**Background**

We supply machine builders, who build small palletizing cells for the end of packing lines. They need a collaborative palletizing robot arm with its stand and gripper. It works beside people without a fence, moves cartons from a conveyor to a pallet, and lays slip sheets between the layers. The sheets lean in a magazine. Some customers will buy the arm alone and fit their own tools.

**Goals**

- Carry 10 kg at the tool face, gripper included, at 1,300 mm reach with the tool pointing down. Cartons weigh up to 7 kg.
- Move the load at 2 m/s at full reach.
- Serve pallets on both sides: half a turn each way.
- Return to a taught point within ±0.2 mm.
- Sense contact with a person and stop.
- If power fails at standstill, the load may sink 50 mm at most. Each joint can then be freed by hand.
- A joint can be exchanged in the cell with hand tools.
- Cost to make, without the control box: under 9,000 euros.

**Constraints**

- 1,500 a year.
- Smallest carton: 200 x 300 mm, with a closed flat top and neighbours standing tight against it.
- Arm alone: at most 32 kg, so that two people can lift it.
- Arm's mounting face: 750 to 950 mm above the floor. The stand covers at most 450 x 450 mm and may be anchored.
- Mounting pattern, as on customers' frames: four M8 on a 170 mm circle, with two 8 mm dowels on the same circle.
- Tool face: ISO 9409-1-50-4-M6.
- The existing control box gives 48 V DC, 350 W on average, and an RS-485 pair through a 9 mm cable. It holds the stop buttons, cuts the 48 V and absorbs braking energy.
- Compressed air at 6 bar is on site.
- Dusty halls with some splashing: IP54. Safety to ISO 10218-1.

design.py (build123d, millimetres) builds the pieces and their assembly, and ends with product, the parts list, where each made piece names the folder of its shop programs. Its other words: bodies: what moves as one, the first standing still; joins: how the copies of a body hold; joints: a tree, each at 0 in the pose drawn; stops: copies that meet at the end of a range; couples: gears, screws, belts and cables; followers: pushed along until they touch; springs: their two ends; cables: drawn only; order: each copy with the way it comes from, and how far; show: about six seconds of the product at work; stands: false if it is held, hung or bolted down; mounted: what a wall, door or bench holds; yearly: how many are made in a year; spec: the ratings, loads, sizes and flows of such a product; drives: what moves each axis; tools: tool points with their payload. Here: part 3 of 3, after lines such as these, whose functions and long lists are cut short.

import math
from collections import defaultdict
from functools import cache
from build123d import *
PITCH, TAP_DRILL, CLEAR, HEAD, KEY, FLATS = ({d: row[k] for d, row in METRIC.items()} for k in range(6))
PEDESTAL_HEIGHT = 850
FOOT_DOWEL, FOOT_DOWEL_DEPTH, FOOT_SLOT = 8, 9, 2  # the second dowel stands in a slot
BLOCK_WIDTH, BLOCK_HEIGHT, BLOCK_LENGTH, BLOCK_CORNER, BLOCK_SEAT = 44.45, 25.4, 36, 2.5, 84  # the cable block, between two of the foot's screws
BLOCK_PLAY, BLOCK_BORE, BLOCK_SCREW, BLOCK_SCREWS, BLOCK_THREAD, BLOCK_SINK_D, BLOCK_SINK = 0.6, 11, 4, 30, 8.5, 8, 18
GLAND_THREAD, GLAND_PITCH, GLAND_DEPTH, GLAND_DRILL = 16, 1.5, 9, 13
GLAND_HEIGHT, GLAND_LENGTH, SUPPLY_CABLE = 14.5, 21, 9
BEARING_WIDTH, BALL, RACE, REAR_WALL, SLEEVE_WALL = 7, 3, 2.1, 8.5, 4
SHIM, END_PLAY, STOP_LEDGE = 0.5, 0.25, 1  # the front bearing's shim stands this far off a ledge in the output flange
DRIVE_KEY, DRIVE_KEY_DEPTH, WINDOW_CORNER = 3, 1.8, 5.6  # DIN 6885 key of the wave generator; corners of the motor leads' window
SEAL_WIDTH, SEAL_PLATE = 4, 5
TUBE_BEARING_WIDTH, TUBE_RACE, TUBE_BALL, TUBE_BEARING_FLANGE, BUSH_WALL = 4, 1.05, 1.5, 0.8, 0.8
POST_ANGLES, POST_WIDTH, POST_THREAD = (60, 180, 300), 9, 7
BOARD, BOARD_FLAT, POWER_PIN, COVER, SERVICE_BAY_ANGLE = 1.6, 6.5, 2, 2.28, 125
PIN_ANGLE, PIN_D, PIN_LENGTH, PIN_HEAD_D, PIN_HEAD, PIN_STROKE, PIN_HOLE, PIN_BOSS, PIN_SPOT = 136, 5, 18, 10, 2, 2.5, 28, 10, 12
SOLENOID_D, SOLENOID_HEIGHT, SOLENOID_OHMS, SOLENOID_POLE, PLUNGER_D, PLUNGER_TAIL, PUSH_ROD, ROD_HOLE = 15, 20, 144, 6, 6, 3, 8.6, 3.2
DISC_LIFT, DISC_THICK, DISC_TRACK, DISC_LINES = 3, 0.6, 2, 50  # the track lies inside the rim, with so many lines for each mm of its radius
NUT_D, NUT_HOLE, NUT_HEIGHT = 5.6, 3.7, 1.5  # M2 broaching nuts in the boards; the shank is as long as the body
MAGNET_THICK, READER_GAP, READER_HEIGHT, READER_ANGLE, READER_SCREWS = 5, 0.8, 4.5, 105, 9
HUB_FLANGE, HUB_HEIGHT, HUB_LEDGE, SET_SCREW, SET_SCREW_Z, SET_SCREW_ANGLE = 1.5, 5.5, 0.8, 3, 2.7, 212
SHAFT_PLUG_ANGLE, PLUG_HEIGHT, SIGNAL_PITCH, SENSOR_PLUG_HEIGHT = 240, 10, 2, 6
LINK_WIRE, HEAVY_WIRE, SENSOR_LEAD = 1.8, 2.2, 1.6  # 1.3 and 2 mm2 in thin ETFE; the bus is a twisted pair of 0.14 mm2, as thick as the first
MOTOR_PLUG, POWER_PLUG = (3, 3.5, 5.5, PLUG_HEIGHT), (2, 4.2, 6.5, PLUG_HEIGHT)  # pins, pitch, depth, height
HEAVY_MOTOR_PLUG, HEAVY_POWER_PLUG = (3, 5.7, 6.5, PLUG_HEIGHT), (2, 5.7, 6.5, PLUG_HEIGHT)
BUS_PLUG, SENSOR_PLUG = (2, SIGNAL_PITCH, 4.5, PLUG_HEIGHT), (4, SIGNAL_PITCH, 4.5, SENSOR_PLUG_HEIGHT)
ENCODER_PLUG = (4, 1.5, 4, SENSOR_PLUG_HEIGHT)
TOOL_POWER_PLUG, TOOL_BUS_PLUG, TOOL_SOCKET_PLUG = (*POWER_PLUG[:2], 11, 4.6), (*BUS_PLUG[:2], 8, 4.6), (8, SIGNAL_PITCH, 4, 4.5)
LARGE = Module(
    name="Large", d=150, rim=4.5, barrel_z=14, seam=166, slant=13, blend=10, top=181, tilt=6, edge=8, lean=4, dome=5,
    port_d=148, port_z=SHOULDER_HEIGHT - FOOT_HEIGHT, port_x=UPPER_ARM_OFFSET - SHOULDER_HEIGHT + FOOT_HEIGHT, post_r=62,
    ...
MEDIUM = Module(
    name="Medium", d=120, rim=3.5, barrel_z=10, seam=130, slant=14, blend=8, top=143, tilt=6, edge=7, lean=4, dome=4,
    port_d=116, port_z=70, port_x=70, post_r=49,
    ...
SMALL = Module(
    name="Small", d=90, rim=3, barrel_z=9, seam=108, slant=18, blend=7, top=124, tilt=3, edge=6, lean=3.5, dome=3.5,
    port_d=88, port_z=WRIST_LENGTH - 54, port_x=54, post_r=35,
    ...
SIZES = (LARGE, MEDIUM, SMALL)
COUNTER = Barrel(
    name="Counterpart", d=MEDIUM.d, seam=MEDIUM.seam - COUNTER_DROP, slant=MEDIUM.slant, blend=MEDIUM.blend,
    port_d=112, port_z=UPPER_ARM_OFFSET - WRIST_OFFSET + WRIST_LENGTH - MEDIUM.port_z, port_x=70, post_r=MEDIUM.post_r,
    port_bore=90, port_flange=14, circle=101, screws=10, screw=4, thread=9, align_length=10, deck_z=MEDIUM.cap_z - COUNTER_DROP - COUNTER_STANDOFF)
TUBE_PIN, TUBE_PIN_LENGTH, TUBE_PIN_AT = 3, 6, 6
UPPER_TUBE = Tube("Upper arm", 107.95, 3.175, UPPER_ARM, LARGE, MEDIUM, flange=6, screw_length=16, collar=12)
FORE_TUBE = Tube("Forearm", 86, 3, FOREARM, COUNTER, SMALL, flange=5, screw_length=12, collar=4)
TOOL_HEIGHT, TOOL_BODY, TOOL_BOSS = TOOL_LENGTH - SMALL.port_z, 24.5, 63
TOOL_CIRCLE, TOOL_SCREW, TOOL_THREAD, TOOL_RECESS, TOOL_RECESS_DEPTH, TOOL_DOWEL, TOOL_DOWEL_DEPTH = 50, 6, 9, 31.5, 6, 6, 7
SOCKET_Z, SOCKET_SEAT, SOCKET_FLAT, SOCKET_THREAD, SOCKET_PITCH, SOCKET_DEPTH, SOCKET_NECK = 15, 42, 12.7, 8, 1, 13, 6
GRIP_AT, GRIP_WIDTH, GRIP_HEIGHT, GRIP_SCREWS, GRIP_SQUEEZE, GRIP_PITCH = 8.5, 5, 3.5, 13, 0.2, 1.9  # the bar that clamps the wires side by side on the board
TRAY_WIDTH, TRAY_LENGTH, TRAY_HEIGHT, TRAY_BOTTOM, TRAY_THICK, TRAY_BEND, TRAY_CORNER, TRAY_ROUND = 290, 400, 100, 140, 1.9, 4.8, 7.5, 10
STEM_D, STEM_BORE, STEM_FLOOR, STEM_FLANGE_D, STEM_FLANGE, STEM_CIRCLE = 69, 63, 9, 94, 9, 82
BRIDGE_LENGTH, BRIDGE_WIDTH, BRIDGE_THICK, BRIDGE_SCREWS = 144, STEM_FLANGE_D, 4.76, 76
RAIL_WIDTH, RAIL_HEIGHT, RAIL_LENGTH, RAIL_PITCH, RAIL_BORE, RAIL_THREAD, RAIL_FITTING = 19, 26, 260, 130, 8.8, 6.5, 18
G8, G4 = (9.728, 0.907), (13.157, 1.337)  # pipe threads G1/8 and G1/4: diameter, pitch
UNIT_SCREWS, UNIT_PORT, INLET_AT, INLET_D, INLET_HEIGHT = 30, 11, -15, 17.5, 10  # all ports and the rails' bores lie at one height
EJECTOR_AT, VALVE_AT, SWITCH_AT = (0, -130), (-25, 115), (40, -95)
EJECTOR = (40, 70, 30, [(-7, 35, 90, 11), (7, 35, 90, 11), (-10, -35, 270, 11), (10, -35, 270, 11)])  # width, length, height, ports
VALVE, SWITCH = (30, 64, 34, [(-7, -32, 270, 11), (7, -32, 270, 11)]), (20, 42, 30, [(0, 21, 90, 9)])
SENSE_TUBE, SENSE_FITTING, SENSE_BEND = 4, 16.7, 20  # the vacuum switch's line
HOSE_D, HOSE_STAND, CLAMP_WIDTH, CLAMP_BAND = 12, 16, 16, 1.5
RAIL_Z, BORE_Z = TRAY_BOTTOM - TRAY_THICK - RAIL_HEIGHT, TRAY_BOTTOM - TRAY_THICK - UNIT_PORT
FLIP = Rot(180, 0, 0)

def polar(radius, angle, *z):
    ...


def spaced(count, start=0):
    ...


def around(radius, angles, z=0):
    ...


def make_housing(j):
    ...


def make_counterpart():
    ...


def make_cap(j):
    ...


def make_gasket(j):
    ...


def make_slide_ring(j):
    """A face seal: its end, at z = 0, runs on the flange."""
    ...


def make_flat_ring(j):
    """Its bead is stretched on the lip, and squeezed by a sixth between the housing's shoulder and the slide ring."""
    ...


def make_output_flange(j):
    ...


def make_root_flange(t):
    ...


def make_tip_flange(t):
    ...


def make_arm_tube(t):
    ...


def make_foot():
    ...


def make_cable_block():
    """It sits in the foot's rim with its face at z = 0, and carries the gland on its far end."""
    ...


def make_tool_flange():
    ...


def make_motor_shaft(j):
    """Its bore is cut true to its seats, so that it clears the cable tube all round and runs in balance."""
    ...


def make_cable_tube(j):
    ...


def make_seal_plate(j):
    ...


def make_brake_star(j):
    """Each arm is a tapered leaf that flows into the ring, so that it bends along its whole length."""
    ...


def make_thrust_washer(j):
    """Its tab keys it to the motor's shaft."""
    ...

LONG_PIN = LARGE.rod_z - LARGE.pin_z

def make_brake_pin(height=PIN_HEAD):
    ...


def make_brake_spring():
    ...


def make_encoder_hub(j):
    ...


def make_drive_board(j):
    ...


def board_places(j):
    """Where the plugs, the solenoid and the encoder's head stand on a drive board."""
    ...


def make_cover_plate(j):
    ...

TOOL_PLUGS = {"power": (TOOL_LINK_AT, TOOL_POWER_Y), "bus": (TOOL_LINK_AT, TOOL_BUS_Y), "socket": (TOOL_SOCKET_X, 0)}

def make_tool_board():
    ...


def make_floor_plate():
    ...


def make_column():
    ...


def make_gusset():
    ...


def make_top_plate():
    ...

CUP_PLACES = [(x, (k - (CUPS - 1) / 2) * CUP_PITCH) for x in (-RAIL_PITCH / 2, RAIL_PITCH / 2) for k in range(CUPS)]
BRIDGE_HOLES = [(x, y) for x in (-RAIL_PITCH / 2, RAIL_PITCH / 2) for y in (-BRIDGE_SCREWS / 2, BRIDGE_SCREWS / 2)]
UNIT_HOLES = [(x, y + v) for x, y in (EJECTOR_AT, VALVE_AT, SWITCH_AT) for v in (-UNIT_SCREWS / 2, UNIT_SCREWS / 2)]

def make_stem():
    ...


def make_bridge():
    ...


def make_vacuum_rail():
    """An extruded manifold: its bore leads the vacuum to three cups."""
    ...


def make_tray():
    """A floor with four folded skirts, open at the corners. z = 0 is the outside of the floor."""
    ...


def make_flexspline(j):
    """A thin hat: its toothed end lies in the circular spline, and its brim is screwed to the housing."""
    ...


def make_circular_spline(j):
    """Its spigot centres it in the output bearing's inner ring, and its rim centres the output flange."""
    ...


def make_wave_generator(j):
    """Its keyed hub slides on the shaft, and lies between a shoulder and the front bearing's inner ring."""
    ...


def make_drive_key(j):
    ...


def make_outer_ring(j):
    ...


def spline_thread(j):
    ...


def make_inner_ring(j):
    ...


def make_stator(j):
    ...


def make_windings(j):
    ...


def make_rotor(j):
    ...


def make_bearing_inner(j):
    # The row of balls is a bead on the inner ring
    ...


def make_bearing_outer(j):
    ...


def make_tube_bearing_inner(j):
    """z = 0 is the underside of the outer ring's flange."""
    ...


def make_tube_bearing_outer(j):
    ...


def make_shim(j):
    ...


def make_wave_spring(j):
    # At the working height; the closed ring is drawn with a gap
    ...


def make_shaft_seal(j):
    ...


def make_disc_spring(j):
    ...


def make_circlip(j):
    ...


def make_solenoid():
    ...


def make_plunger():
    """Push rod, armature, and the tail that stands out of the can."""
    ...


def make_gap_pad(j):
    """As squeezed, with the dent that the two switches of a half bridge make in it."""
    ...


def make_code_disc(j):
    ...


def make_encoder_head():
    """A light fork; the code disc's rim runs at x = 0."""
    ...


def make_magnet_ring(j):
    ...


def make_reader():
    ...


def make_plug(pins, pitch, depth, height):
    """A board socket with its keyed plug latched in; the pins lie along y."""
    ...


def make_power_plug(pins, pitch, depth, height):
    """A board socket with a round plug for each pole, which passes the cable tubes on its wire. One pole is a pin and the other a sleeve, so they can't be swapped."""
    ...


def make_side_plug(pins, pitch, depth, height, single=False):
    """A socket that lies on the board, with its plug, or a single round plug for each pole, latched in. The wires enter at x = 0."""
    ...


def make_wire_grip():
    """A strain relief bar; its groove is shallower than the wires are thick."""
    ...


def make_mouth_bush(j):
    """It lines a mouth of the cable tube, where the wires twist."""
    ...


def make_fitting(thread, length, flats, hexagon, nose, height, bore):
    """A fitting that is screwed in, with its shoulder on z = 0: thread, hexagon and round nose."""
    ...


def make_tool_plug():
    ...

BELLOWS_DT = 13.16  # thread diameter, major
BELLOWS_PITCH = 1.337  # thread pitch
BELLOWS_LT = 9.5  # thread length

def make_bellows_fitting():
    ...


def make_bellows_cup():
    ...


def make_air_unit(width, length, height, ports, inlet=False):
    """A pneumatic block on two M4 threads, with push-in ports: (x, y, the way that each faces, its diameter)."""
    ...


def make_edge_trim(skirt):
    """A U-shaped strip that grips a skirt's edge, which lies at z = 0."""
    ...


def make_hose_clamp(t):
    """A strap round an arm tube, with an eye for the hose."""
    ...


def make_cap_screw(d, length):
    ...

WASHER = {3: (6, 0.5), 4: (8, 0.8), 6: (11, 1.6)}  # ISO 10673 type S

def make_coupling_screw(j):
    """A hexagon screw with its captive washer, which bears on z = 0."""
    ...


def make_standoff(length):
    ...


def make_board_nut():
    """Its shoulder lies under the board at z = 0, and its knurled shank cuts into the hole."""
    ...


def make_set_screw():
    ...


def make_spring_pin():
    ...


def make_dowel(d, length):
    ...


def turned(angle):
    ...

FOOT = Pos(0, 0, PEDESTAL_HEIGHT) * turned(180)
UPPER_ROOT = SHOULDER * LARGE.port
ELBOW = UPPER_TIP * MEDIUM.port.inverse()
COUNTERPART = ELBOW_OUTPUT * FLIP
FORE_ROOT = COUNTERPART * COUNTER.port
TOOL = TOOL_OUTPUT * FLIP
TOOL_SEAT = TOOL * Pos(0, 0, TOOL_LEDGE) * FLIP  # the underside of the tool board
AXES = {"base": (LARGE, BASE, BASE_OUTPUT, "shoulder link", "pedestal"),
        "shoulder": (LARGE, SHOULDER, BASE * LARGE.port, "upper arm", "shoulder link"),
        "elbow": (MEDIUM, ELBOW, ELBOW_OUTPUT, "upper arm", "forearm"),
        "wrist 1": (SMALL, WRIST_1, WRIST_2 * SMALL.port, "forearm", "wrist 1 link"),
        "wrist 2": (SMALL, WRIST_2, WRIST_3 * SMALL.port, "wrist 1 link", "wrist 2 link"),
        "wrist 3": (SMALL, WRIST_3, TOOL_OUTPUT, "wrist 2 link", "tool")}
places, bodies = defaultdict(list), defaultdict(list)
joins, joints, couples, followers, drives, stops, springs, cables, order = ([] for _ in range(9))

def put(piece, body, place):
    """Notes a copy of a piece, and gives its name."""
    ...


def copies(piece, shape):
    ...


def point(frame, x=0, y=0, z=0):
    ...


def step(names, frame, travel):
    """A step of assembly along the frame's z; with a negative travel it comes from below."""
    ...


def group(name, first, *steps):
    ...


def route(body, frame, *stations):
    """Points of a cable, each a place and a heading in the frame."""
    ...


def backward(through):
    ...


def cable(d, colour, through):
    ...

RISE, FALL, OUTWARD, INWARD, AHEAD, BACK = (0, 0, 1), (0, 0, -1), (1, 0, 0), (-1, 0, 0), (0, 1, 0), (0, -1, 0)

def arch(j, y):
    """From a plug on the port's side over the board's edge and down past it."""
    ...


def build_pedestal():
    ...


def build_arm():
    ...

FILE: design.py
def build_gripper():
    body, floor = "tool", TOOL * Pos(0, 0, TRAY_BOTTOM - TRAY_THICK)
    rails, fittings, plugs = [], [], []
    for x, far_end in ((-RAIL_PITCH / 2, "Rail plug"), (RAIL_PITCH / 2, "Sense fitting")):
        rail = TOOL * Pos(x, 0, BORE_Z)
        rails.append(put("Vacuum rail", body, rail))
        fittings.append(put("Rail fitting", body, rail * Rot(90, 0, 0) * Pos(0, 0, RAIL_LENGTH / 2)))
        plugs.append(put(far_end, body, rail * Rot(-90, 0, 0) * Pos(0, 0, RAIL_LENGTH / 2)))
    nipples, cups = ([put(piece, body, TOOL * Pos(x, y, TRAY_BOTTOM) * FLIP) for x, y in CUP_PLACES] for piece in ("Cup nipple", "Suction cup"))
    units = [put(piece, body, floor * Pos(*at)) for piece, at in (("Vacuum ejector", EJECTOR_AT), ("Air valve", VALVE_AT), ("Vacuum switch", SWITCH_AT))]
    edge = TOOL * Pos(0, 0, TRAY_BOTTOM - TRAY_HEIGHT) * FLIP
    trims = [put(f"{name} edge trim", body, edge * place) for name, across, angle in (("Long", TRAY_WIDTH, 0), ("Short", TRAY_LENGTH, 90))
             for place in around((across - TRAY_THICK) / 2, spaced(2, angle))]
    joins.extend([trim, "Gripper tray-1", "clamp"] for trim in trims)
    frame = group("gripper", put("Gripper bridge", body, TOOL * Pos(0, 0, RAIL_Z - BRIDGE_THICK)), step(rails, TOOL, 30),
                  step([put("Rail screw", body, TOOL * Pos(x, y, RAIL_Z - BRIDGE_THICK) * FLIP) for x, y in BRIDGE_HOLES], TOOL, -30),
                  step(fittings, TOOL * Rot(90, 0, 0), 20), step(plugs, TOOL * Rot(-90, 0, 0), 20),
                  step(put("Gripper tray", body, TOOL * Pos(0, 0, TRAY_BOTTOM) * FLIP), TOOL, 120), step(nipples + cups, TOOL, 30), step(units, TOOL, -120),
                  step([put("Unit screw", body, TOOL * Pos(x, y, TRAY_BOTTOM)) for x, y in UNIT_HOLES], TOOL, 50), step(trims, edge, 20))
    dowel = put("Tool dowel", body, TOOL * Pos(-TOOL_CIRCLE / 2, 0, TOOL_HEIGHT - 6))
    side = TOOL * Pos(-SOCKET_SEAT - SOCKET_NECK, 0, SOCKET_Z) * Rot(0, -90, 0)
    stem = put("Gripper stem", body, TOOL * Pos(0, 0, TOOL_HEIGHT))
    joins.append([dowel, stem, "press"])
    order.extend([step(group("stem", stem, step(dowel, TOOL, -20)), TOOL, 20),
                  step([put("Tool screw", body, TOOL * place) for place in around(TOOL_CIRCLE / 2, spaced(4, 45), TOOL_HEIGHT + STEM_FLOOR)], TOOL, 100),
                  step(put("Tool plug", body, side), side, 20), step(frame, TOOL, 120),
                  step([put("Bridge screw", body, TOOL * place) for place in around(STEM_CIRCLE / 2, spaced(4, 45), RAIL_Z)], TOOL, 90)])

    # Air: hose, valve, ejector, rails, cups. One half of the valve feeds the ejector, the other blows the load off. The switch is piped to a rail's far end.
    # The cups have no valves, so it sees what they see: with even one open the vacuum stays under 15 kPa, and the switch is set to 40, at which six hold 260 N.
    # If the air fails, the ejector's non-return valve keeps the vacuum while the switch stops the arm.
    z, (ex, ey), (vx, vy), (sx, sy) = -UNIT_PORT, EJECTOR_AT, VALVE_AT, SWITCH_AT
    for s in (-1, 1):
        cable(6, "blue", route(body, floor, ((vx + 7 * s, vy - 40, z), BACK), ((ex + 7 * s, ey + 43, z), BACK)))
        end, mouth = s * RAIL_PITCH / 2, -RAIL_LENGTH / 2 - RAIL_FITTING
        cable(6, "blue", route(body, floor, ((ex + s * 10, ey - 43, z), BACK), ((s * 30, ey - 62, z), (s, 0, 0)), ((end - s * 24, ey - 62, z), (s, 0, 0)), ((end, mouth, z), AHEAD)))
    x, mouth = RAIL_PITCH / 2, RAIL_LENGTH / 2 + SENSE_FITTING
    far = mouth + 2 * SENSE_TUBE
    cable(SENSE_TUBE, "blue", route(body, floor, ((sx, sy + 29, z), AHEAD), ((sx, BRIDGE_WIDTH / 2, z), AHEAD), ((x - 2 * SENSE_BEND, far, z), AHEAD),
                                    ((x - SENSE_BEND, far + SENSE_BEND, z), OUTWARD), ((x, far, z), BACK), ((x, mouth, z), BACK)))
    for y, (x, end, height) in ((1, (vx, vy + 15, 34)), (-1, (sx, sy, 30))):
        level = TRAY_BOTTOM - TRAY_THICK - height
        cable(3, "black", route(body, TOOL, ((-SOCKET_SEAT - SOCKET_NECK - 28, 1.5 * y, SOCKET_Z), INWARD), ((-100, 30 * y, 28), (0, y, 0.4)), ((x - 30, end, 55), (1, 0, 0.2)), ((x, end, level), RISE)))


def strap_hose(t, root, body, *straps):
    """Straps on an arm tube, each at an angle and a distance from the root, and the hose's way through their eyes."""
    through = []
    for angle, z in straps:
        place = root * turned(angle) * Pos(0, 0, z)
        strap = put(f"{t.name} hose strap", body, place)
        joins.append([strap, f"{t.name} tube-1", "clamp"])
        order.append({"put": [strap], "in_place": "wound"})  # an open strap that is pulled tight; its buckle is left out
        through += route(body, place, *(((t.d / 2 + HOSE_STAND, 0, v), RISE) for v in (-CLAMP_WIDTH / 2, CLAMP_WIDTH / 2)))
    return through


def lay_hose():
    """The air hose hangs from the floor to the shoulder, is strapped along both tubes, and loops over elbow and wrist."""
    # It slides in the straps' eyes, and has slack for palletizing, not for every axis's two turns
    through = route("pedestal", Pos(0, 0, 0), ((-230, 330, HOSE_D / 2), BACK), ((-205, 90, 300), RISE), ((-215, 20, 750), RISE))
    through += route("shoulder link", Pos(0, 0, PEDESTAL_HEIGHT), ((-125, -45, 140), (0.35, -0.25, 1)))
    through += route("upper arm", UPPER_ROOT, ((76, -10, 170), (0, -0.2, 1))) + strap_hose(UPPER_TUBE, UPPER_ROOT, "upper arm", (-55, UPPER_TUBE.span - 40))
    through += route("upper arm", ELBOW, ((0, 76, 15), (-1, 0, -0.3))) + route("forearm", ELBOW, ((-76, 0, -40), (0, -1, -0.3)))
    through += strap_hose(FORE_TUBE, FORE_ROOT, "forearm", (70, 40), (90, FORE_TUBE.span - 50))
    through += route("tool", TOOL, ((15, -60, -140), (-0.3, 1, -1)), ((-98, -45, -135), (-0.6, 0, 1)), ((-104, -40, -55), (0.5, 0, 1)), ((-64, -38, 10), (0.3, 0.1, 1)),
                     ((-54, 10, 46), (0, 1, -0.1)), ((VALVE_AT[0], VALVE_AT[1] + INLET_AT, TRAY_BOTTOM - TRAY_THICK - VALVE[2] - INLET_HEIGHT), RISE))
    cables.append({"d": HOSE_D, "finish": "black rubber", "through": through})


# The wires from board to board: colour, plug, place across the plug in pitches, and place in the bundle
LINK = [("red", "power", -0.5, (0, -1.4)), ("black", "power", 0.5, (1.3, 0.7)), ("white", "bus", 0, (-1.3, 0.7))]
DOUBLED = [("red", "power", -0.75, (-2.3, -1.7)), ("black", "power", 0.75, (2.3, -1.7))]

def port_run(axis, plug, across, spot):
    """From a plug on the board to the middle of the side port."""
    j, frame, _, case, _ = AXES[axis]
    y = board_places(j)[f"port {plug}"].position.Y + across * j.power_plug[1]
    u, v = spot
    bend = route(case, frame, ((j.riser_x, (y + 3 * v) / 4, j.port_z - u + 9), (0, -y / 30, -1)), ((j.riser_x + 9, v, j.port_z - u), OUTWARD))
    return route(case, frame, *arch(j, y)) + bend + route(case, frame * j.port, ((u, v, 0), RISE))


def shaft_run(axis, plug, across, spot):
    """From the output flange through the cable tube, in which it twists, over to a plug on the board."""
    j, frame, output, case, driven = AXES[axis]
    side = frame * turned(SHAFT_PLUG_ANGLE)
    x, y, _ = (turned(-SHAFT_PLUG_ANGLE) * board_places(j)[f"shaft {plug}"] * Pos(0, across * j.power_plug[1])).position
    low, bend = j.tube_end + BUSH_WALL, 3 * HEAVY_WIRE
    heading = Vector(x - spot[0], y - spot[1]).normalized()
    start, end = Vector(*spot, low + bend) + heading * bend, Vector(x, y, low + bend) - heading * bend
    return route(driven, output, ((*spot, 5), RISE)) + route(case, side, ((*spot, low), RISE), (start, heading), (end, heading), ((x, y, low), FALL), ((x, y, j.parts_z + PLUG_HEIGHT), FALL))


def tool_run(lane, plug, across):
    """From the bush of wrist 3 down onto the tool board, under the grip, which takes the twist, and over to the wire's own pole."""
    y, low, bend, free = lane * GRIP_PITCH, BOARD + LINK_WIRE / 2, GRIP_AT - GRIP_WIDTH / 2, GRIP_AT + GRIP_WIDTH / 2
    start, pole = Vector(free, y, low), Vector(*TOOL_PLUGS[plug], BOARD) + (0, across * TOOL_POWER_PLUG[1], TOOL_POWER_PLUG[3] / 2)
    chord = (pole - start).normalized()
    return route("tool", TOOL_SEAT, ((0, y, low + bend), FALL), ((bend, y, low), OUTWARD), (start, OUTWARD), ((start + pole) / 2, chord * 2 * chord.X - OUTWARD), (pole, OUTWARD))


def lay_wires():
    heavy = {"power": HEAVY_WIRE, "bus": LINK_WIRE}
    for colour, *wire in LINK + DOUBLED:
        u, v = wire[2]
        inlet = route("pedestal", FOOT, ((6 - BLOCK_SEAT - BLOCK_LENGTH, v, GLAND_HEIGHT - u), OUTWARD), ((u - 14, v, GLAND_HEIGHT - u), OUTWARD), ((u, v, GLAND_HEIGHT - u + 14), RISE))
        cable(heavy[wire[0]], colour, inlet + shaft_run("base", *wire))
        cable(heavy[wire[0]], colour, port_run("base", *wire) + shaft_run("shoulder", *wire))
    for lane, (colour, *wire) in enumerate(LINK, -1):
        u, v = wire[2]
        cable(heavy[wire[0]], colour, port_run("shoulder", *wire) + backward(port_run("elbow", *wire)))
        corner = route("forearm", COUNTERPART, ((u, -v, COUNTER.port_z - 30), RISE), ((30, -v, COUNTER.port_z - u), OUTWARD))
        cable(LINK_WIRE, colour, backward(shaft_run("elbow", *wire)) + corner + backward(port_run("wrist 1", *wire)))
        for near, far in (("wrist 1", "wrist 2"), ("wrist 2", "wrist 3")):
            cable(LINK_WIRE, colour, backward(shaft_run(near, *wire)) + backward(port_run(far, *wire)))
        cable(LINK_WIRE, colour, backward(shaft_run("wrist 3", *wire)) + tool_run(lane, *wire[:2]))
    cables.append({"d": SUPPLY_CABLE, "finish": "black rubber", "through": route("pedestal", FOOT, ((-BLOCK_SEAT - BLOCK_LENGTH - GLAND_LENGTH, 0, GLAND_HEIGHT), INWARD), ((-190, 0, -60), FALL),
                                                                       ((-170, -75, -560), FALL), ((-150, -330, 5 - PEDESTAL_HEIGHT), BACK))})


build_pedestal()
build_arm()
build_gripper()
lay_hose()
lay_wires()

if __name__ == "__main__":
    assembly = Compound(children=[
        *copies("Floor plate", make_floor_plate()),  # Floor plate
        *copies("Column", make_column()),  # Column
        *copies("Gusset", make_gusset()),  # Gusset
        *copies("Top plate", make_top_plate()),  # Top plate
        *copies("Foot", make_foot()),  # Foot
        *copies("Foot dowel", make_dowel(FOOT_DOWEL, 16)),  # Foot dowel
        *copies("Foot screw", make_cap_screw(8, 30)),  # Foot screw
        *copies("Cable block", make_cable_block()),  # Cable block
        *copies("Block screw", make_cap_screw(BLOCK_SCREW, 25)),  # Block screw
        *copies("Cable gland", make_fitting(GLAND_THREAD, 6, 18, 16, 17, GLAND_LENGTH, SUPPLY_CABLE)),  # Cable gland
        *copies("Large housing", make_housing(LARGE)),  # Large housing
        *copies("Large cap", make_cap(LARGE)),  # Large cap
        *copies("Large gasket", make_gasket(LARGE)),  # Large gasket
        *copies("Large slide ring", make_slide_ring(LARGE)),  # Large slide ring
        *copies("Large flat ring", make_flat_ring(LARGE)),  # Large flat ring
        *copies("Large output flange", make_output_flange(LARGE)),  # Large output flange
        *copies("Large cable tube", make_cable_tube(LARGE)),  # Large cable tube
        *copies("Large motor shaft", make_motor_shaft(LARGE)),  # Large motor shaft
        *copies("Large seal plate", make_seal_plate(LARGE)),  # Large seal plate
        *copies("Large brake star", make_brake_star(LARGE)),  # Large brake star
        *copies("Large thrust washer", make_thrust_washer(LARGE)),  # Large thrust washer
        *copies("Large encoder hub", make_encoder_hub(LARGE)),  # Large encoder hub
        *copies("Large drive board", make_drive_board(LARGE)),  # Large drive board
        *copies("Large cover plate", make_cover_plate(LARGE)),  # Large cover plate
        *copies("Large flexspline", make_flexspline(LARGE)),  # Large flexspline
        *copies("Large circular spline", make_circular_spline(LARGE)),  # Large circular spline
        *copies("Large wave generator", make_wave_generator(LARGE)),  # Large wave generator
        *copies("Large stator", make_stator(LARGE)),  # Large stator
        *copies("Large windings", make_windings(LARGE)),  # Large windings
        *copies("Large rotor", make_rotor(LARGE)),  # Large rotor
        *copies("Large bearing shim", make_shim(LARGE)),  # Large bearing shim
        *copies("Large wave spring", make_wave_spring(LARGE)),  # Large wave spring
        *copies("Large shaft seal", make_shaft_seal(LARGE)),  # Large shaft seal
        *copies("Large disc spring", make_disc_spring(LARGE)),  # Large disc spring
        *copies("Large circlip", make_circlip(LARGE)),  # Large circlip
        *copies("Large cable bush", make_mouth_bush(LARGE)),  # Large cable bush
        *copies("Large code disc", make_code_disc(LARGE)),  # Large code disc
        *copies("Large magnet ring", make_magnet_ring(LARGE)),  # Large magnet ring
        *copies("Large coupling screw", make_coupling_screw(LARGE)),  # Large coupling screw
        *copies("Large output bearing outer ring", make_outer_ring(LARGE)),  # Large output bearing outer ring
        *copies("Large output bearing inner ring", make_inner_ring(LARGE)),  # Large output bearing inner ring
        *copies("Large bearing inner ring", make_bearing_inner(LARGE)),  # Large bearing inner ring
        *copies("Large bearing outer ring", make_bearing_outer(LARGE)),  # Large bearing outer ring
        *copies("Large drive key", make_drive_key(LARGE)),  # Large drive key
        *copies("Large tube bearing inner ring", make_tube_bearing_inner(LARGE)),  # Large tube bearing inner ring
        *copies("Large tube bearing outer ring", make_tube_bearing_outer(LARGE)),  # Large tube bearing outer ring
        *copies("Large gap pad", make_gap_pad(LARGE)),  # Large gap pad
        *copies("Large gear screw", make_cap_screw(LARGE.gear_screw, LARGE.gear_screw_length)),  # Large gear screw
        *copies("Large output screw", make_cap_screw(LARGE.gear_screw, LARGE.spline_screw_length)),  # Large output screw
        *copies("Large alignment screw", make_cap_screw(3, LARGE.align_length)),  # Large alignment screw
        *copies("Medium housing", make_housing(MEDIUM)),  # Medium housing
        *copies("Medium cap", make_cap(MEDIUM)),  # Medium cap
        *copies("Medium gasket", make_gasket(MEDIUM)),  # Medium gasket
        *copies("Medium slide ring", make_slide_ring(MEDIUM)),  # Medium slide ring
        *copies("Medium flat ring", make_flat_ring(MEDIUM)),  # Medium flat ring
        *copies("Medium output flange", make_output_flange(MEDIUM)),  # Medium output flange
        *copies("Medium cable tube", make_cable_tube(MEDIUM)),  # Medium cable tube
        *copies("Medium motor shaft", make_motor_shaft(MEDIUM)),  # Medium motor shaft
        *copies("Medium seal plate", make_seal_plate(MEDIUM)),  # Medium seal plate
        *copies("Medium brake star", make_brake_star(MEDIUM)),  # Medium brake star
        *copies("Medium thrust washer", make_thrust_washer(MEDIUM)),  # Medium thrust washer
        *copies("Medium encoder hub", make_encoder_hub(MEDIUM)),  # Medium encoder hub
        *copies("Medium drive board", make_drive_board(MEDIUM)),  # Medium drive board
        *copies("Medium cover plate", make_cover_plate(MEDIUM)),  # Medium cover plate
        *copies("Medium flexspline", make_flexspline(MEDIUM)),  # Medium flexspline
        *copies("Medium circular spline", make_circular_spline(MEDIUM)),  # Medium circular spline
        *copies("Medium wave generator", make_wave_generator(MEDIUM)),  # Medium wave generator
        *copies("Medium stator", make_stator(MEDIUM)),  # Medium stator
        *copies("Medium windings", make_windings(MEDIUM)),  # Medium windings
        *copies("Medium rotor", make_rotor(MEDIUM)),  # Medium rotor
        *copies("Medium bearing shim", make_shim(MEDIUM)),  # Medium bearing shim
        *copies("Medium wave spring", make_wave_spring(MEDIUM)),  # Medium wave spring
        *copies("Medium shaft seal", make_shaft_seal(MEDIUM)),  # Medium shaft seal
        *copies("Medium disc spring", make_disc_spring(MEDIUM)),  # Medium disc spring
        *copies("Medium circlip", make_circlip(MEDIUM)),  # Medium circlip
        *copies("Medium cable bush", make_mouth_bush(MEDIUM)),  # Medium cable bush
        *copies("Medium code disc", make_code_disc(MEDIUM)),  # Medium code disc
        *copies("Medium magnet ring", make_magnet_ring(MEDIUM)),  # Medium magnet ring
        *copies("Medium coupling screw", make_coupling_screw(MEDIUM)),  # Medium coupling screw
        *copies("Medium output bearing outer ring", make_outer_ring(MEDIUM)),  # Medium output bearing outer ring
        *copies("Medium output bearing inner ring", make_inner_ring(MEDIUM)),  # Medium output bearing inner ring
        *copies("Medium bearing inner ring", make_bearing_inner(MEDIUM)),  # Medium bearing inner ring
        *copies("Medium bearing outer ring", make_bearing_outer(MEDIUM)),  # Medium bearing outer ring
        *copies("Medium drive key", make_drive_key(MEDIUM)),  # Medium drive key
        *copies("Medium tube bearing inner ring", make_tube_bearing_inner(MEDIUM)),  # Medium tube bearing inner ring
        *copies("Medium tube bearing outer ring", make_tube_bearing_outer(MEDIUM)),  # Medium tube bearing outer ring
        *copies("Medium gap pad", make_gap_pad(MEDIUM)),  # Medium gap pad
        *copies("Medium gear screw", make_cap_screw(MEDIUM.gear_screw, MEDIUM.gear_screw_length)),  # Medium gear screw
        *copies("Medium output screw", make_cap_screw(MEDIUM.gear_screw, MEDIUM.spline_screw_length)),  # Medium output screw
        *copies("Medium alignment screw", make_cap_screw(3, MEDIUM.align_length)),  # Medium alignment screw
        *copies("Small housing", make_housing(SMALL)),  # Small housing
        *copies("Small cap", make_cap(SMALL)),  # Small cap
        *copies("Small gasket", make_gasket(SMALL)),  # Small gasket
        *copies("Small slide ring", make_slide_ring(SMALL)),  # Small slide ring
        *copies("Small flat ring", make_flat_ring(SMALL)),  # Small flat ring
        *copies("Small output flange", make_output_flange(SMALL)),  # Small output flange
        *copies("Small cable tube", make_cable_tube(SMALL)),  # Small cable tube
        *copies("Small motor shaft", make_motor_shaft(SMALL)),  # Small motor shaft
        *copies("Small seal plate", make_seal_plate(SMALL)),  # Small seal plate
        *copies("Small brake star", make_brake_star(SMALL)),  # Small brake star
        *copies("Small thrust washer", make_thrust_washer(SMALL)),  # Small thrust washer
        *copies("Small encoder hub", make_encoder_hub(SMALL)),  # Small encoder hub
        *copies("Small drive board", make_drive_board(SMALL)),  # Small drive board
        *copies("Small cover plate", make_cover_plate(SMALL)),  # Small cover plate
        *copies("Small flexspline", make_flexspline(SMALL)),  # Small flexspline
        *copies("Small circular spline", make_circular_spline(SMALL)),  # Small circular spline
        *copies("Small wave generator", make_wave_generator(SMALL)),  # Small wave generator
        *copies("Small stator", make_stator(SMALL)),  # Small stator
        *copies("Small windings", make_windings(SMALL)),  # Small windings
        *copies("Small rotor", make_rotor(SMALL)),  # Small rotor
        *copies("Small bearing shim", make_shim(SMALL)),  # Small bearing shim
        *copies("Small wave spring", make_wave_spring(SMALL)),  # Small wave spring
        *copies("Small shaft seal", make_shaft_seal(SMALL)),  # Small shaft seal
        *copies("Small disc spring", make_disc_spring(SMALL)),  # Small disc spring
        *copies("Small circlip", make_circlip(SMALL)),  # Small circlip
        *copies("Small cable bush", make_mouth_bush(SMALL)),  # Small cable bush
        *copies("Small code disc", make_code_disc(SMALL)),  # Small code disc
        *copies("Small magnet ring", make_magnet_ring(SMALL)),  # Small magnet ring
        *copies("Small coupling screw", make_coupling_screw(SMALL)),  # Small coupling screw
        *copies("Small output bearing outer ring", make_outer_ring(SMALL)),  # Small output bearing outer ring
        *copies("Small output bearing inner ring", make_inner_ring(SMALL)),  # Small output bearing inner ring
        *copies("Small bearing inner ring", make_bearing_inner(SMALL)),  # Small bearing inner ring
        *copies("Small bearing outer ring", make_bearing_outer(SMALL)),  # Small bearing outer ring
        *copies("Small drive key", make_drive_key(SMALL)),  # Small drive key
        *copies("Small tube bearing inner ring", make_tube_bearing_inner(SMALL)),  # Small tube bearing inner ring
        *copies("Small tube bearing outer ring", make_tube_bearing_outer(SMALL)),  # Small tube bearing outer ring
        *copies("Small gear screw", make_cap_screw(SMALL.gear_screw, SMALL.gear_screw_length)),  # Small gear screw
        *copies("Small output screw", make_cap_screw(SMALL.gear_screw, SMALL.spline_screw_length)),  # Small output screw
        *copies("Small alignment screw", make_cap_screw(3, SMALL.align_length)),  # Small alignment screw
        *copies("Upper arm tube", make_arm_tube(UPPER_TUBE)),  # Upper arm tube
        *copies("Upper arm root flange", make_root_flange(UPPER_TUBE)),  # Upper arm root flange
        *copies("Upper arm tip flange", make_tip_flange(UPPER_TUBE)),  # Upper arm tip flange
        *copies("Upper arm screw", make_cap_screw(UPPER_TUBE.root.screw, UPPER_TUBE.screw_length)),  # Upper arm screw
        *copies("Upper arm hose strap", make_hose_clamp(UPPER_TUBE)),  # Upper arm hose strap
        *copies("Forearm tube", make_arm_tube(FORE_TUBE)),  # Forearm tube
        *copies("Forearm root flange", make_root_flange(FORE_TUBE)),  # Forearm root flange
        *copies("Forearm tip flange", make_tip_flange(FORE_TUBE)),  # Forearm tip flange
        *copies("Forearm screw", make_cap_screw(FORE_TUBE.root.screw, FORE_TUBE.screw_length)),  # Forearm screw
        *copies("Forearm hose strap", make_hose_clamp(FORE_TUBE)),  # Forearm hose strap
        *copies("Set screw", make_set_screw()),  # Set screw
        *copies("Standoff 6", make_standoff(6)),  # Standoff 6
        *copies("Standoff 8", make_standoff(8)),  # Standoff 8
        *copies("Standoff 20", make_standoff(20)),  # Standoff 20
        *copies("Standoff 30", make_standoff(30)),  # Standoff 30
        *copies("Elbow counterpart", make_counterpart()),  # Elbow counterpart
        *copies("Brake pin", make_brake_pin()),  # Brake pin
        *copies("Long brake pin", make_brake_pin(LONG_PIN)),  # Long brake pin
        *copies("Brake spring", make_brake_spring()),  # Brake spring
        *copies("Brake solenoid", make_solenoid()),  # Brake solenoid
        *copies("Solenoid plunger", make_plunger()),  # Solenoid plunger
        *copies("Encoder head", make_encoder_head()),  # Encoder head
        *copies("Encoder screw", make_cap_screw(2, 10)),  # Encoder screw
        *copies("Board nut", make_board_nut()),  # Board nut
        *copies("Output encoder reader", make_reader()),  # Output encoder reader
        *copies("Reader screw", make_cap_screw(2, 6)),  # Reader screw
        *copies("Cap screw", make_cap_screw(3, 6)),  # Cap screw
        *copies("Tube pin", make_spring_pin()),  # Tube pin
        *copies("Heavy motor connector", make_plug(*HEAVY_MOTOR_PLUG)),  # Heavy motor connector
        *copies("Heavy power connector", make_power_plug(*HEAVY_POWER_PLUG)),  # Heavy power connector
        *copies("Motor connector", make_plug(*MOTOR_PLUG)),  # Motor connector
        *copies("Power connector", make_power_plug(*POWER_PLUG)),  # Power connector
        *copies("Bus connector", make_plug(*BUS_PLUG)),  # Bus connector
        *copies("Sensor connector", make_plug(*SENSOR_PLUG)),  # Sensor connector
        *copies("Encoder connector", make_plug(*ENCODER_PLUG)),  # Encoder connector
        *copies("Tool flange", make_tool_flange()),  # Tool flange
        *copies("Tool board", make_tool_board()),  # Tool board
        *copies("Tool board screw", make_cap_screw(2.5, 6)),  # Tool board screw
        *copies("Tool power connector", make_side_plug(*TOOL_POWER_PLUG, single=True)),  # Tool power connector
        *copies("Tool bus connector", make_side_plug(*TOOL_BUS_PLUG)),  # Tool bus connector
        *copies("Wire grip", make_wire_grip()),  # Wire grip
        *copies("Grip screw", make_cap_screw(2, 8)),  # Grip screw
        *copies("Tool socket connector", make_plug(*TOOL_SOCKET_PLUG)),  # Tool socket connector
        *copies("Tool socket", make_fitting(SOCKET_THREAD, 6, 10, SOCKET_NECK - 0.5, SOCKET_THREAD, SOCKET_NECK + 6, 0)),  # Tool socket
        *copies("Tool plug", make_tool_plug()),  # Tool plug
        *copies("Tool dowel", make_dowel(TOOL_DOWEL, 12)),  # Tool dowel
        *copies("Tool screw", make_cap_screw(TOOL_SCREW, 16)),  # Tool screw
        *copies("Gripper stem", make_stem()),  # Gripper stem
        *copies("Gripper bridge", make_bridge()),  # Gripper bridge
        *copies("Gripper tray", make_tray()),  # Gripper tray
        *copies("Long edge trim", make_edge_trim(TRAY_LENGTH)),  # Long edge trim
        *copies("Short edge trim", make_edge_trim(TRAY_WIDTH)),  # Short edge trim
        *copies("Vacuum rail", make_vacuum_rail()),  # Vacuum rail
        *copies("Bridge screw", make_cap_screw(5, 12)),  # Bridge screw
        *copies("Rail screw", make_cap_screw(4, 10)),  # Rail screw
        *copies("Unit screw", make_cap_screw(4, 8)),  # Unit screw
        *copies("Rail fitting", make_fitting(G8[0], 6, 13, 12, 11, RAIL_FITTING, 6)),  # Rail fitting
        *copies("Sense fitting", make_fitting(G8[0], 6, 13, 5, 9.8, SENSE_FITTING, SENSE_TUBE)),  # Sense fitting
        *copies("Rail plug", make_fitting(G8[0], 6, 13, 4, 11, 5, 0)),  # Rail plug
        *copies("Cup nipple", make_bellows_fitting()),  # Cup nipple
        *copies("Suction cup", make_bellows_cup()),  # Suction cup
        *copies("Vacuum ejector", make_air_unit(*EJECTOR)),  # Vacuum ejector
        *copies("Air valve", make_air_unit(*VALVE, inlet=True)),  # Air valve
        *copies("Vacuum switch", make_air_unit(*SWITCH)),  # Vacuum switch
    ])

GREY, BLUE, BRIGHT, STAND = "#66666b paint", "#8fbcd8 plastic", "aluminium", "#77797b paint"
ALLOY, SHEET, STEEL = "aluminium 6061-T6", "aluminium 5052-H32", "mild steel S235"
pieces = {}


def made(name, material, finish, **more):
    pieces[name] = {"folder": name.lower().replace(" ", "_"), "material": material, "finish": finish, **more}


def bought(name, what, material, finish, grams, **more):
    pieces[name] = {"bought": what, "material": material, "finish": finish, "grams": round(grams, 1), **more}


def thread(male, d, pitch, start, end, x=0, y=0):
    return {"male": male, "d": d, "pitch": pitch, "from": [x, y, start], "to": [x, y, end]}


for size in SIZES:
    n, g, (small_d, large_d) = size.name, size.grams, size.bearing
    made(f"{n} housing", "aluminium A356", GREY)
    made(f"{n} cap", "PP", BLUE)
    made(f"{n} gasket", "foam", "black rubber")
    made(f"{n} flat ring", "rubber NBR", "black rubber")
    made(f"{n} slide ring", "PTFE", "grey plastic", flexible=True)
    made(f"{n} motor shaft", "alloy steel 42CrMo4", "steel")
    made(f"{n} brake star", "spring steel", "blackened steel")
    made(f"{n} thrust washer", "spring steel", "steel")
    made(f"{n} drive board", "FR4", "green")
    made(f"{n} cover plate", SHEET, BRIGHT)
    for turned_piece in ("output flange", "cable tube", "seal plate", "encoder hub"):
        made(f"{n} {turned_piece}", ALLOY, BRIGHT)
    gear_set = f"strain wave reducer, hat component set {size.gear}, high torque series, 100 to 1 (101 at the circular spline)"
    bought(f"{n} flexspline", gear_set, "alloy steel", "bright steel", g["flexspline"])
    bought(f"{n} circular spline", gear_set, "ductile iron", "grey steel", g["spline"])
    bought(f"{n} wave generator", gear_set, "bearing steel", "bright steel", g["generator"])
    rollers = f"crossed roller bearing for hat gears of size {size.gear}, {size.pitch_d + 2} x {size.gear_d} x {size.ring_width}, bolted, sealed"
    bought(f"{n} output bearing outer ring", rollers, "bearing steel", "bright steel", g["outer"])
    bought(f"{n} output bearing inner ring", rollers, "bearing steel", "bright steel", g["inner"],
           threads=[thread(False, size.gear_screw, PITCH[size.gear_screw], size.ring_z, size.ring_z + spline_thread(size), *polar(size.spline_circle / 2, a)) for a in spaced(size.spline_screws)])
    frameless = f"frameless torque motor {size.stator_d} x {size.stack}, bore {size.rotor_bore}, {size.motor}"
    bought(f"{n} stator", frameless, "laminated silicon steel", "steel", g["stack"])
    bought(f"{n} windings", frameless, "copper, potted", "copper", g["windings"])
    bought(f"{n} rotor", frameless, "steel ring with neodymium magnets", "nickel", g["rotor"])
    balls = f"thin section bearing {small_d} x {large_d} x {BEARING_WIDTH}, radial, sealed, clearance C3"
    bought(f"{n} bearing inner ring", balls, "bearing steel", "bright steel", 0.35 * g["bearing"])
    bought(f"{n} bearing outer ring", balls, "bearing steel", "bright steel", 0.65 * g["bearing"])
    bought(f"{n} wave spring", "wave spring washer {:g} x {bore} x {thick}, {waves} waves, {newtons} N at {high} high, free {free}".format(size.wave_d, **size.wave),
           "spring steel", "bright steel", large_d ** 3 / 48000, flexible=True)
    bought(f"{n} bearing shim", f"bearing shim ring {large_d - 6} x {large_d} x {SHIM}", "steel", "bright steel", large_d / 30)
    flanged = "flanged thin section bearing {} x {} x {}, radial, shielded".format(*size.tube_bearing, TUBE_BEARING_WIDTH)
    bought(f"{n} tube bearing inner ring", flanged, "bearing steel", "bright steel", size.tube_bearing[0] / 8)
    bought(f"{n} tube bearing outer ring", flanged, "bearing steel", "bright steel", size.tube_bearing[1] / 8)
    bought(f"{n} drive key", f"parallel key DIN 6885 A {DRIVE_KEY} x {DRIVE_KEY} x {size.key_length}", "steel C45", "bright steel", size.key_length / 15)
    if size.heavy:
        bought(f"{n} gap pad", f"thermal gap pad {size.board_r - size.pin_r - 1:g} x {POST_WIDTH} x 3, 6 W/m K, insulating, one side adhesive", "silicone rubber", "grey rubber", (size.board_r - size.pin_r) / 13)
    bought(f"{n} shaft seal", f"rotary shaft seal {size.seal[0]} x {size.seal[1]} x {SEAL_WIDTH}, type G, nbr", "rubber NBR", "black rubber", size.seal[1] / 12)
    bought(f"{n} disc spring", "disc spring {} x {} x {thick}, {newtons} N at {high} high, free {free}".format(size.tail_d + 11, size.tail_d + 0.3, **size.clutch),
           "spring steel", "blackened steel", (size.tail_d + 6) * size.clutch["thick"] / 7.5)  # narrower than DIN 2093, made to order; drawn as squeezed
    bought(f"{n} circlip", f"shaft circlip DIN 471 {size.tail_d} x {size.clip[0]}", "spring steel", "blackened steel", size.tail_d ** 2 / 320, flexible=True)
    bought(f"{n} cable bush", f"flanged cable bush for a {size.tube_bore} mm hole", "PA66", "black plastic", size.tube_d / 50)
    bought(f"{n} code disc", f"optical code disc {2 * size.disc_r:g} mm, {DISC_LINES * (size.disc_r - DISC_TRACK):g} lines, 8 a mm", "glass", "grey", size.disc_r / 14)
    bought(f"{n} magnet ring", f"two-track ring magnet on a set screw hub, bore {size.tube_bearing[0]} H6", "bonded ferrite on steel", "black", size.reader_r ** 2 / 15,
           threads=[{"male": False, "d": SET_SCREW, "pitch": PITCH[SET_SCREW], "from": [size.reader_r, 0, MAGNET_THICK / 2], "to": [size.tube_bearing[0] / 2, 0, MAGNET_THICK / 2]}])
    bought(f"{n} coupling screw", f"hexagon screw with captive washer ISO 10644 M{size.screw}x{size.screw_length}, 10.9", "steel", "zinc steel", size.screw ** 3 / 30,
           threads=[thread(True, size.screw, PITCH[size.screw], 0, WASHER[size.screw][1] - size.screw_length)])
    pieces[f"{n} gear screw"] = {"bought": f"ISO4762 M{size.gear_screw}x{size.gear_screw_length}"}
    pieces[f"{n} output screw"] = {"bought": f"ISO4762 M{size.gear_screw}x{size.spline_screw_length}"}
    pieces[f"{n} alignment screw"] = {"bought": f"ISO4762 M3x{size.align_length}", "finish": "zinc steel"}

for arm_tube in (UPPER_TUBE, FORE_TUBE):
    for tube_piece in ("tube", "root flange", "tip flange"):
        made(f"{arm_tube.name} {tube_piece}", ALLOY, BRIGHT)
    pieces[f"{arm_tube.name} screw"] = {"bought": f"ISO4762 M{arm_tube.root.screw}x{arm_tube.screw_length}", "finish": "zinc steel"}
    bought(f"{arm_tube.name} hose strap", f"hose strap with eye for a {arm_tube.d:.0f} mm arm", "TPU", "#d8d8d8 plastic", 15)

made("Elbow counterpart", "aluminium A356", GREY)
made("Brake pin", "steel C45", "steel")
made("Long brake pin", "steel C45", "steel")
made("Brake spring", "spring steel", "steel")
made("Tool board", "FR4", "green")
made("Gripper tray", ALLOY, "#e6e65a paint", inside="#45474c paint")
for bright_piece in ("Foot", "Cable block", "Tool flange", "Gripper stem", "Gripper bridge"):
    made(bright_piece, ALLOY, BRIGHT)
made("Vacuum rail", "aluminium 6063-T6", BRIGHT)
for welded_piece in ("Floor plate", "Column", "Gusset", "Top plate"):
    made(welded_piece, STEEL, STAND)

for standoff_length in (6, 8, 20, 30):
    bought(f"Standoff {standoff_length}", f"male-female hexagon standoff M3 x {standoff_length} + 6, 5.5 across flats, brass", "brass", "nickel", 0.22 * standoff_length,
           threads=[thread(True, 3, 0.5, 0, -6), thread(False, 3, 0.5, standoff_length, max(standoff_length - 6, 0.8))])
for fastener, standard in {"Cap screw": "ISO4762 M3x6", "Reader screw": "ISO4762 M2x6", "Foot screw": "ISO4762 M8x30", "Tool board screw": "ISO4762 M2.5x6", "Tool screw": "ISO4762 M6x16",
                           "Encoder screw": "ISO4762 M2x10", "Grip screw": "ISO4762 M2x8", "Block screw": "ISO4762 M4x25",
                           "Bridge screw": "ISO4762 M5x12", "Rail screw": "ISO4762 M4x10", "Set screw": "ISO4026 M3x3", "Unit screw": "ISO4762 M4x8", "Foot dowel": "ISO2338 8x16", "Tool dowel": "ISO2338 6x12"}.items():
    pieces[fastener] = {"bought": standard}
for fastener in ("Cap screw", "Foot screw", "Block screw"):
    pieces[fastener]["finish"] = "zinc steel"
bought("Tube pin", f"slotted spring pin ISO 8752 {TUBE_PIN} x {TUBE_PIN_LENGTH}, stainless", "stainless spring steel", "bright steel", 0.2)  # the bond's glue fills its bore
for trim_name, trim_grams in (("Long", 21), ("Short", 15)):
    bought(f"{trim_name} edge trim", "clip-on edge trim 6 x 10 for 1 to 2 mm sheet, cut to length", "soft PVC", "white plastic", trim_grams, flexible=True)

bought("Brake solenoid", f"tubular push solenoid 24 V 4 W (48 V at 25 % duty), {SOLENOID_D} x {SOLENOID_HEIGHT}, stroke {PIN_STROKE}, through plunger, rod {PUSH_ROD} out when on, board mount",
       "steel and copper", "zinc steel", 19)
bought("Solenoid plunger", pieces["Brake solenoid"]["bought"], "steel", "bright steel", 3.4)
bought("Encoder head", "optical encoder fork head for 8 lines a mm, 3.3 V, A and B, screw mount, with lead and plug", "PBT", "#4a3c38 plastic", 2)
bought("Board nut", f"broaching nut M2 for circuit boards, knurled shank, for a {NUT_HOLE} mm hole", "steel", "zinc steel", 0.3, threads=[thread(False, 2, PITCH[2], NUT_HEIGHT, -NUT_HEIGHT)])
bought("Wire grip", f"strain relief bar for flat leads, two screws {GRIP_SCREWS} mm apart", "PA66", "white plastic", 0.3)
bought("Output encoder reader", "magnetic encoder reader, absolute 18 bit, 5 V, with two M2 brass inserts", "PBT", "black plastic", 1.5, threads=[thread(False, 2, 0.4, 0, -4.1, 0, s * READER_SCREWS / 2) for s in (-1, 1)])
bought("Heavy motor connector", "keyed connector, socket and plug, 3 pins 5.7 mm, 3.5 mm round contacts, 40 A", "PA66", "#ece6cf plastic", 6)
bought("Heavy power connector", "keyed connector, socket and two single plugs, 5.7 mm, 3.5 mm round contacts, 40 A", "PA66", "white plastic", 4)
bought("Motor connector", "keyed connector, socket and plug, 3 pins 3.5 mm, 15 A", "PA66", "#ece6cf plastic", 2)
bought("Power connector", "keyed connector, socket and two single plugs, 4.2 mm, 2 mm round contacts, 25 A", "PA66", "white plastic", 1.5)
bought("Bus connector", "keyed connector, socket and plug, 2 pins 2 mm", "PA66", "green plastic", 0.4)
bought("Sensor connector", "keyed connector, socket and plug, 4 pins 2 mm", "PA66", "white plastic", 0.4)
bought("Encoder connector", "keyed connector, socket and plug, 4 pins 1.5 mm, surface mount", "PA66", "#ece6cf plastic", 0.3)
bought("Tool power connector", "low keyed connector, socket and two single plugs, 4.2 mm, 2 mm round contacts for 0.75 to 1.5 mm2, 25 A, side entry, surface mount", "PA66", "white plastic", 1.5)
bought("Tool bus connector", "low keyed connector, socket and plug, 2 pins 2 mm, side entry, surface mount", "PA66", "green plastic", 0.4)
bought("Tool socket connector", "low keyed connector, socket and plug, 8 pins 2 mm, side entry", "PA66", "white plastic", 0.6)
bought("Cable gland", "brass cable gland M16 x 1.5, cable 5 to 9 mm, IP68, with screen contact", "brass", "nickel", 20, threads=[thread(True, GLAND_THREAD, GLAND_PITCH, 0, -6)])
bought("Tool socket", "circular connector M8 A, 8 pins, panel, 30 V, 1.5 A", "brass", "nickel", 5, threads=[thread(True, SOCKET_THREAD, SOCKET_PITCH, 0, -6),
                    thread(True, SOCKET_THREAD, SOCKET_PITCH, SOCKET_NECK, SOCKET_NECK + 6)])
bought("Tool plug", "circular connector plug M8 A, 8 pins, with two leads", "TPU and brass", "black plastic", 8, threads=[thread(False, SOCKET_THREAD, SOCKET_PITCH, 0, 6)])
bought("Cup nipple", "bellows suction cup 50 mm, 1.5 folds, silicone, G1/4 male, 66 N", "brass", "nickel", 23.3, threads=[thread(True, BELLOWS_DT, BELLOWS_PITCH, 0, BELLOWS_LT)])
bought("Suction cup", pieces["Cup nipple"]["bought"], "silicone rubber", "#2f7fe0 plastic", 11.67, flexible=True)
bought("Rail fitting", "push-in pneumatic fitting G1/8, 6 mm tube, straight, 10 bar", "brass", "nickel", 10, threads=[thread(True, *G8, 0, -6)])
bought("Sense fitting", "push-in pneumatic fitting G1/8, 4 mm tube, straight, 10 bar", "brass", "nickel", 13, threads=[thread(True, *G8, 0, -6)])
bought("Rail plug", "hexagon screw plug G1/8 with seal", "brass", "nickel", 8, threads=[thread(True, *G8, 0, -6)])
UNIT_THREADS = [thread(False, 4, 0.7, 0, -8, 0, s * UNIT_SCREWS / 2) for s in (-1, 1)]

bought("Vacuum ejector", "vacuum ejector with silencer, non-return valve and blow-off port, 6 bar, 90 l/min", "aluminium and POM", "#39445c plastic", 125, threads=UNIT_THREADS)
bought("Air valve", "pneumatic solenoid valve 2 x 3/2, push-in ports, 24 V DC 2 W, one open and one shut at rest", "aluminium", "#39445c plastic", 125, threads=UNIT_THREADS)
bought("Vacuum switch", "vacuum switch 24 V, PNP", "PBT", "black plastic", 35, threads=UNIT_THREADS)

product = {
    "name": "Collaborative palletizing robot arm",
    "yearly": 1500,
    "pieces": pieces,
    "bodies": dict(bodies),
    "joins": joins,  # screws and standoffs are set with medium thread lock, pipe threads with sealant, the faces of gears and cable block with liquid gasket
    "joints": joints,
    "couples": couples,
    "followers": followers,
    "drives": drives,
    "stops": stops,
    "springs": springs,
    "tools": [{"on": "Tool flange-1", "at": point(TOOL, z=TOOL_HEIGHT), "payload_kg": 10}],  # the flange's rating, which includes the 3 kg gripper: cartons weigh 7 kg at most
    # Rails. 48 V, 12 A (30 A for moments): from the control box by the black cable and the foot's gland, then by the red and black wires from board
    #   to board: 2 x 2 mm2 to the shoulder and 2 mm2 to the elbow, on 40 A plugs; 1.3 mm2 on 25 A plugs in the wrists (12 A for moments).
    #   Each bridge has its own 420, 320 or 120 uF. 12 V, 0.5 A: a step-down converter on each drive board, for the gate drivers.
    #   5 V, 0.2 A: a second step-down converter behind it (0.15 W lost), for reader and comparator, and for the regulator of the logic's 3.3 V, 0.1 A (0.17 W).
    #   24 V, 0.6 A: the tool board's converter, behind a 0.75 A fuse; a second one steps that down to its 3.3 V, 0.1 A (0.1 W).
    # Motors (20, 14 and 4.4 A; 24, 16 and 7 at peak torque): the three-phase bridge of their own board, by the blue, green and yellow leads,
    #   on 40, 40 and 15 A plugs. Each shunt has a differential amplifier, and each bridge a thermistor; the windings' heat is worked out from the current.
    # Brakes: from the 48 V, by two low-side switches in series, one for each processor, with a freewheeling diode and a line that reads them back.
    # Encoders: each comes in by a grey lead and a plug of its own pitch, the fork head to a timer's inputs, the output's reader to both processors.
    # Valve and vacuum switch: the two fused outputs and an input of the tool board, by the two leads of the tool plug.
    # Each bus socket has an SM712 TVS array beside it, which leads a discharge on either line into the ground plane ahead of the transceiver.
    # The RS-485 bus is a twisted pair, drawn as one white wire, and each sensor lead has several cores
    # Main fuse and mains earth are in the control box, and so is the absorber of braking energy (52 V), on the arm's side of the contactors.
    #   The cable's screen earths the foot through the gland and the cable block, whose threads and seat are left bare.
    # The stop buttons belong to the control box: the drives brake, its contactors cut the 48 V, and their break contacts set the absorber down to 40 V.
    #   That pulls the rail under 42 V whatever a lowered load feeds back, and no motor that only turns reaches it (39 V). Under 42 V or over 56 V
    #   a comparator on each board clears a latch, which shuts gate drivers and solenoid off without software, and the spring lifts the pin into the star.
    #   The latch is set only once, as the power comes on: neither a rail that recovers nor a processor can release the brake again.
    "cables": cables,
    "order": order,
    "show": [
        {"move": {"shoulder": -16, "elbow": 12, "wrist 1": 4}, "seconds": 1},
        {"move": {"base": 85, "shoulder": -5, "elbow": -5, "wrist 1": 65, "wrist 2": -10, "wrist 3": 60}, "seconds": 1.5},
        {"move": {"base": 95, "shoulder": 18, "elbow": 5, "wrist 1": 32, "wrist 2": -1, "wrist 3": 90}, "seconds": 1},
        {"move": {"base": 60, "shoulder": -16, "elbow": 5, "wrist 1": 40, "wrist 2": 15, "wrist 3": 40}, "seconds": 1},
        {"move": dict.fromkeys(AXES, 0), "seconds": 1.3},
        {"move": {f"{axis} brake": PIN_STROKE for axis in AXES}, "seconds": 0.2}],
    "stands": False,
    "mounted": ["Floor plate-1"],  # by four M16 anchors, which belong to the floor
    "spec": {"grams": 28900 + 2700 + 40000,
             "volts": 48, "watts": 350, "ip": 54, "mates": [["Tool flange-1", "PCD 50"], ["Foot-1", "PCD 170"]],
             "flows": [{"of": "air", "bar": 0.6, "bore": 5, "in": point(TOOL, x, y, TRAY_BOTTOM + 4), "out": point(TOOL, x, -RAIL_LENGTH / 2 - 16, BORE_Z)}
                       for x, y in CUP_PLACES]},  # from each cup to its rail's fitting; the 0.6 bar are below ambient
}
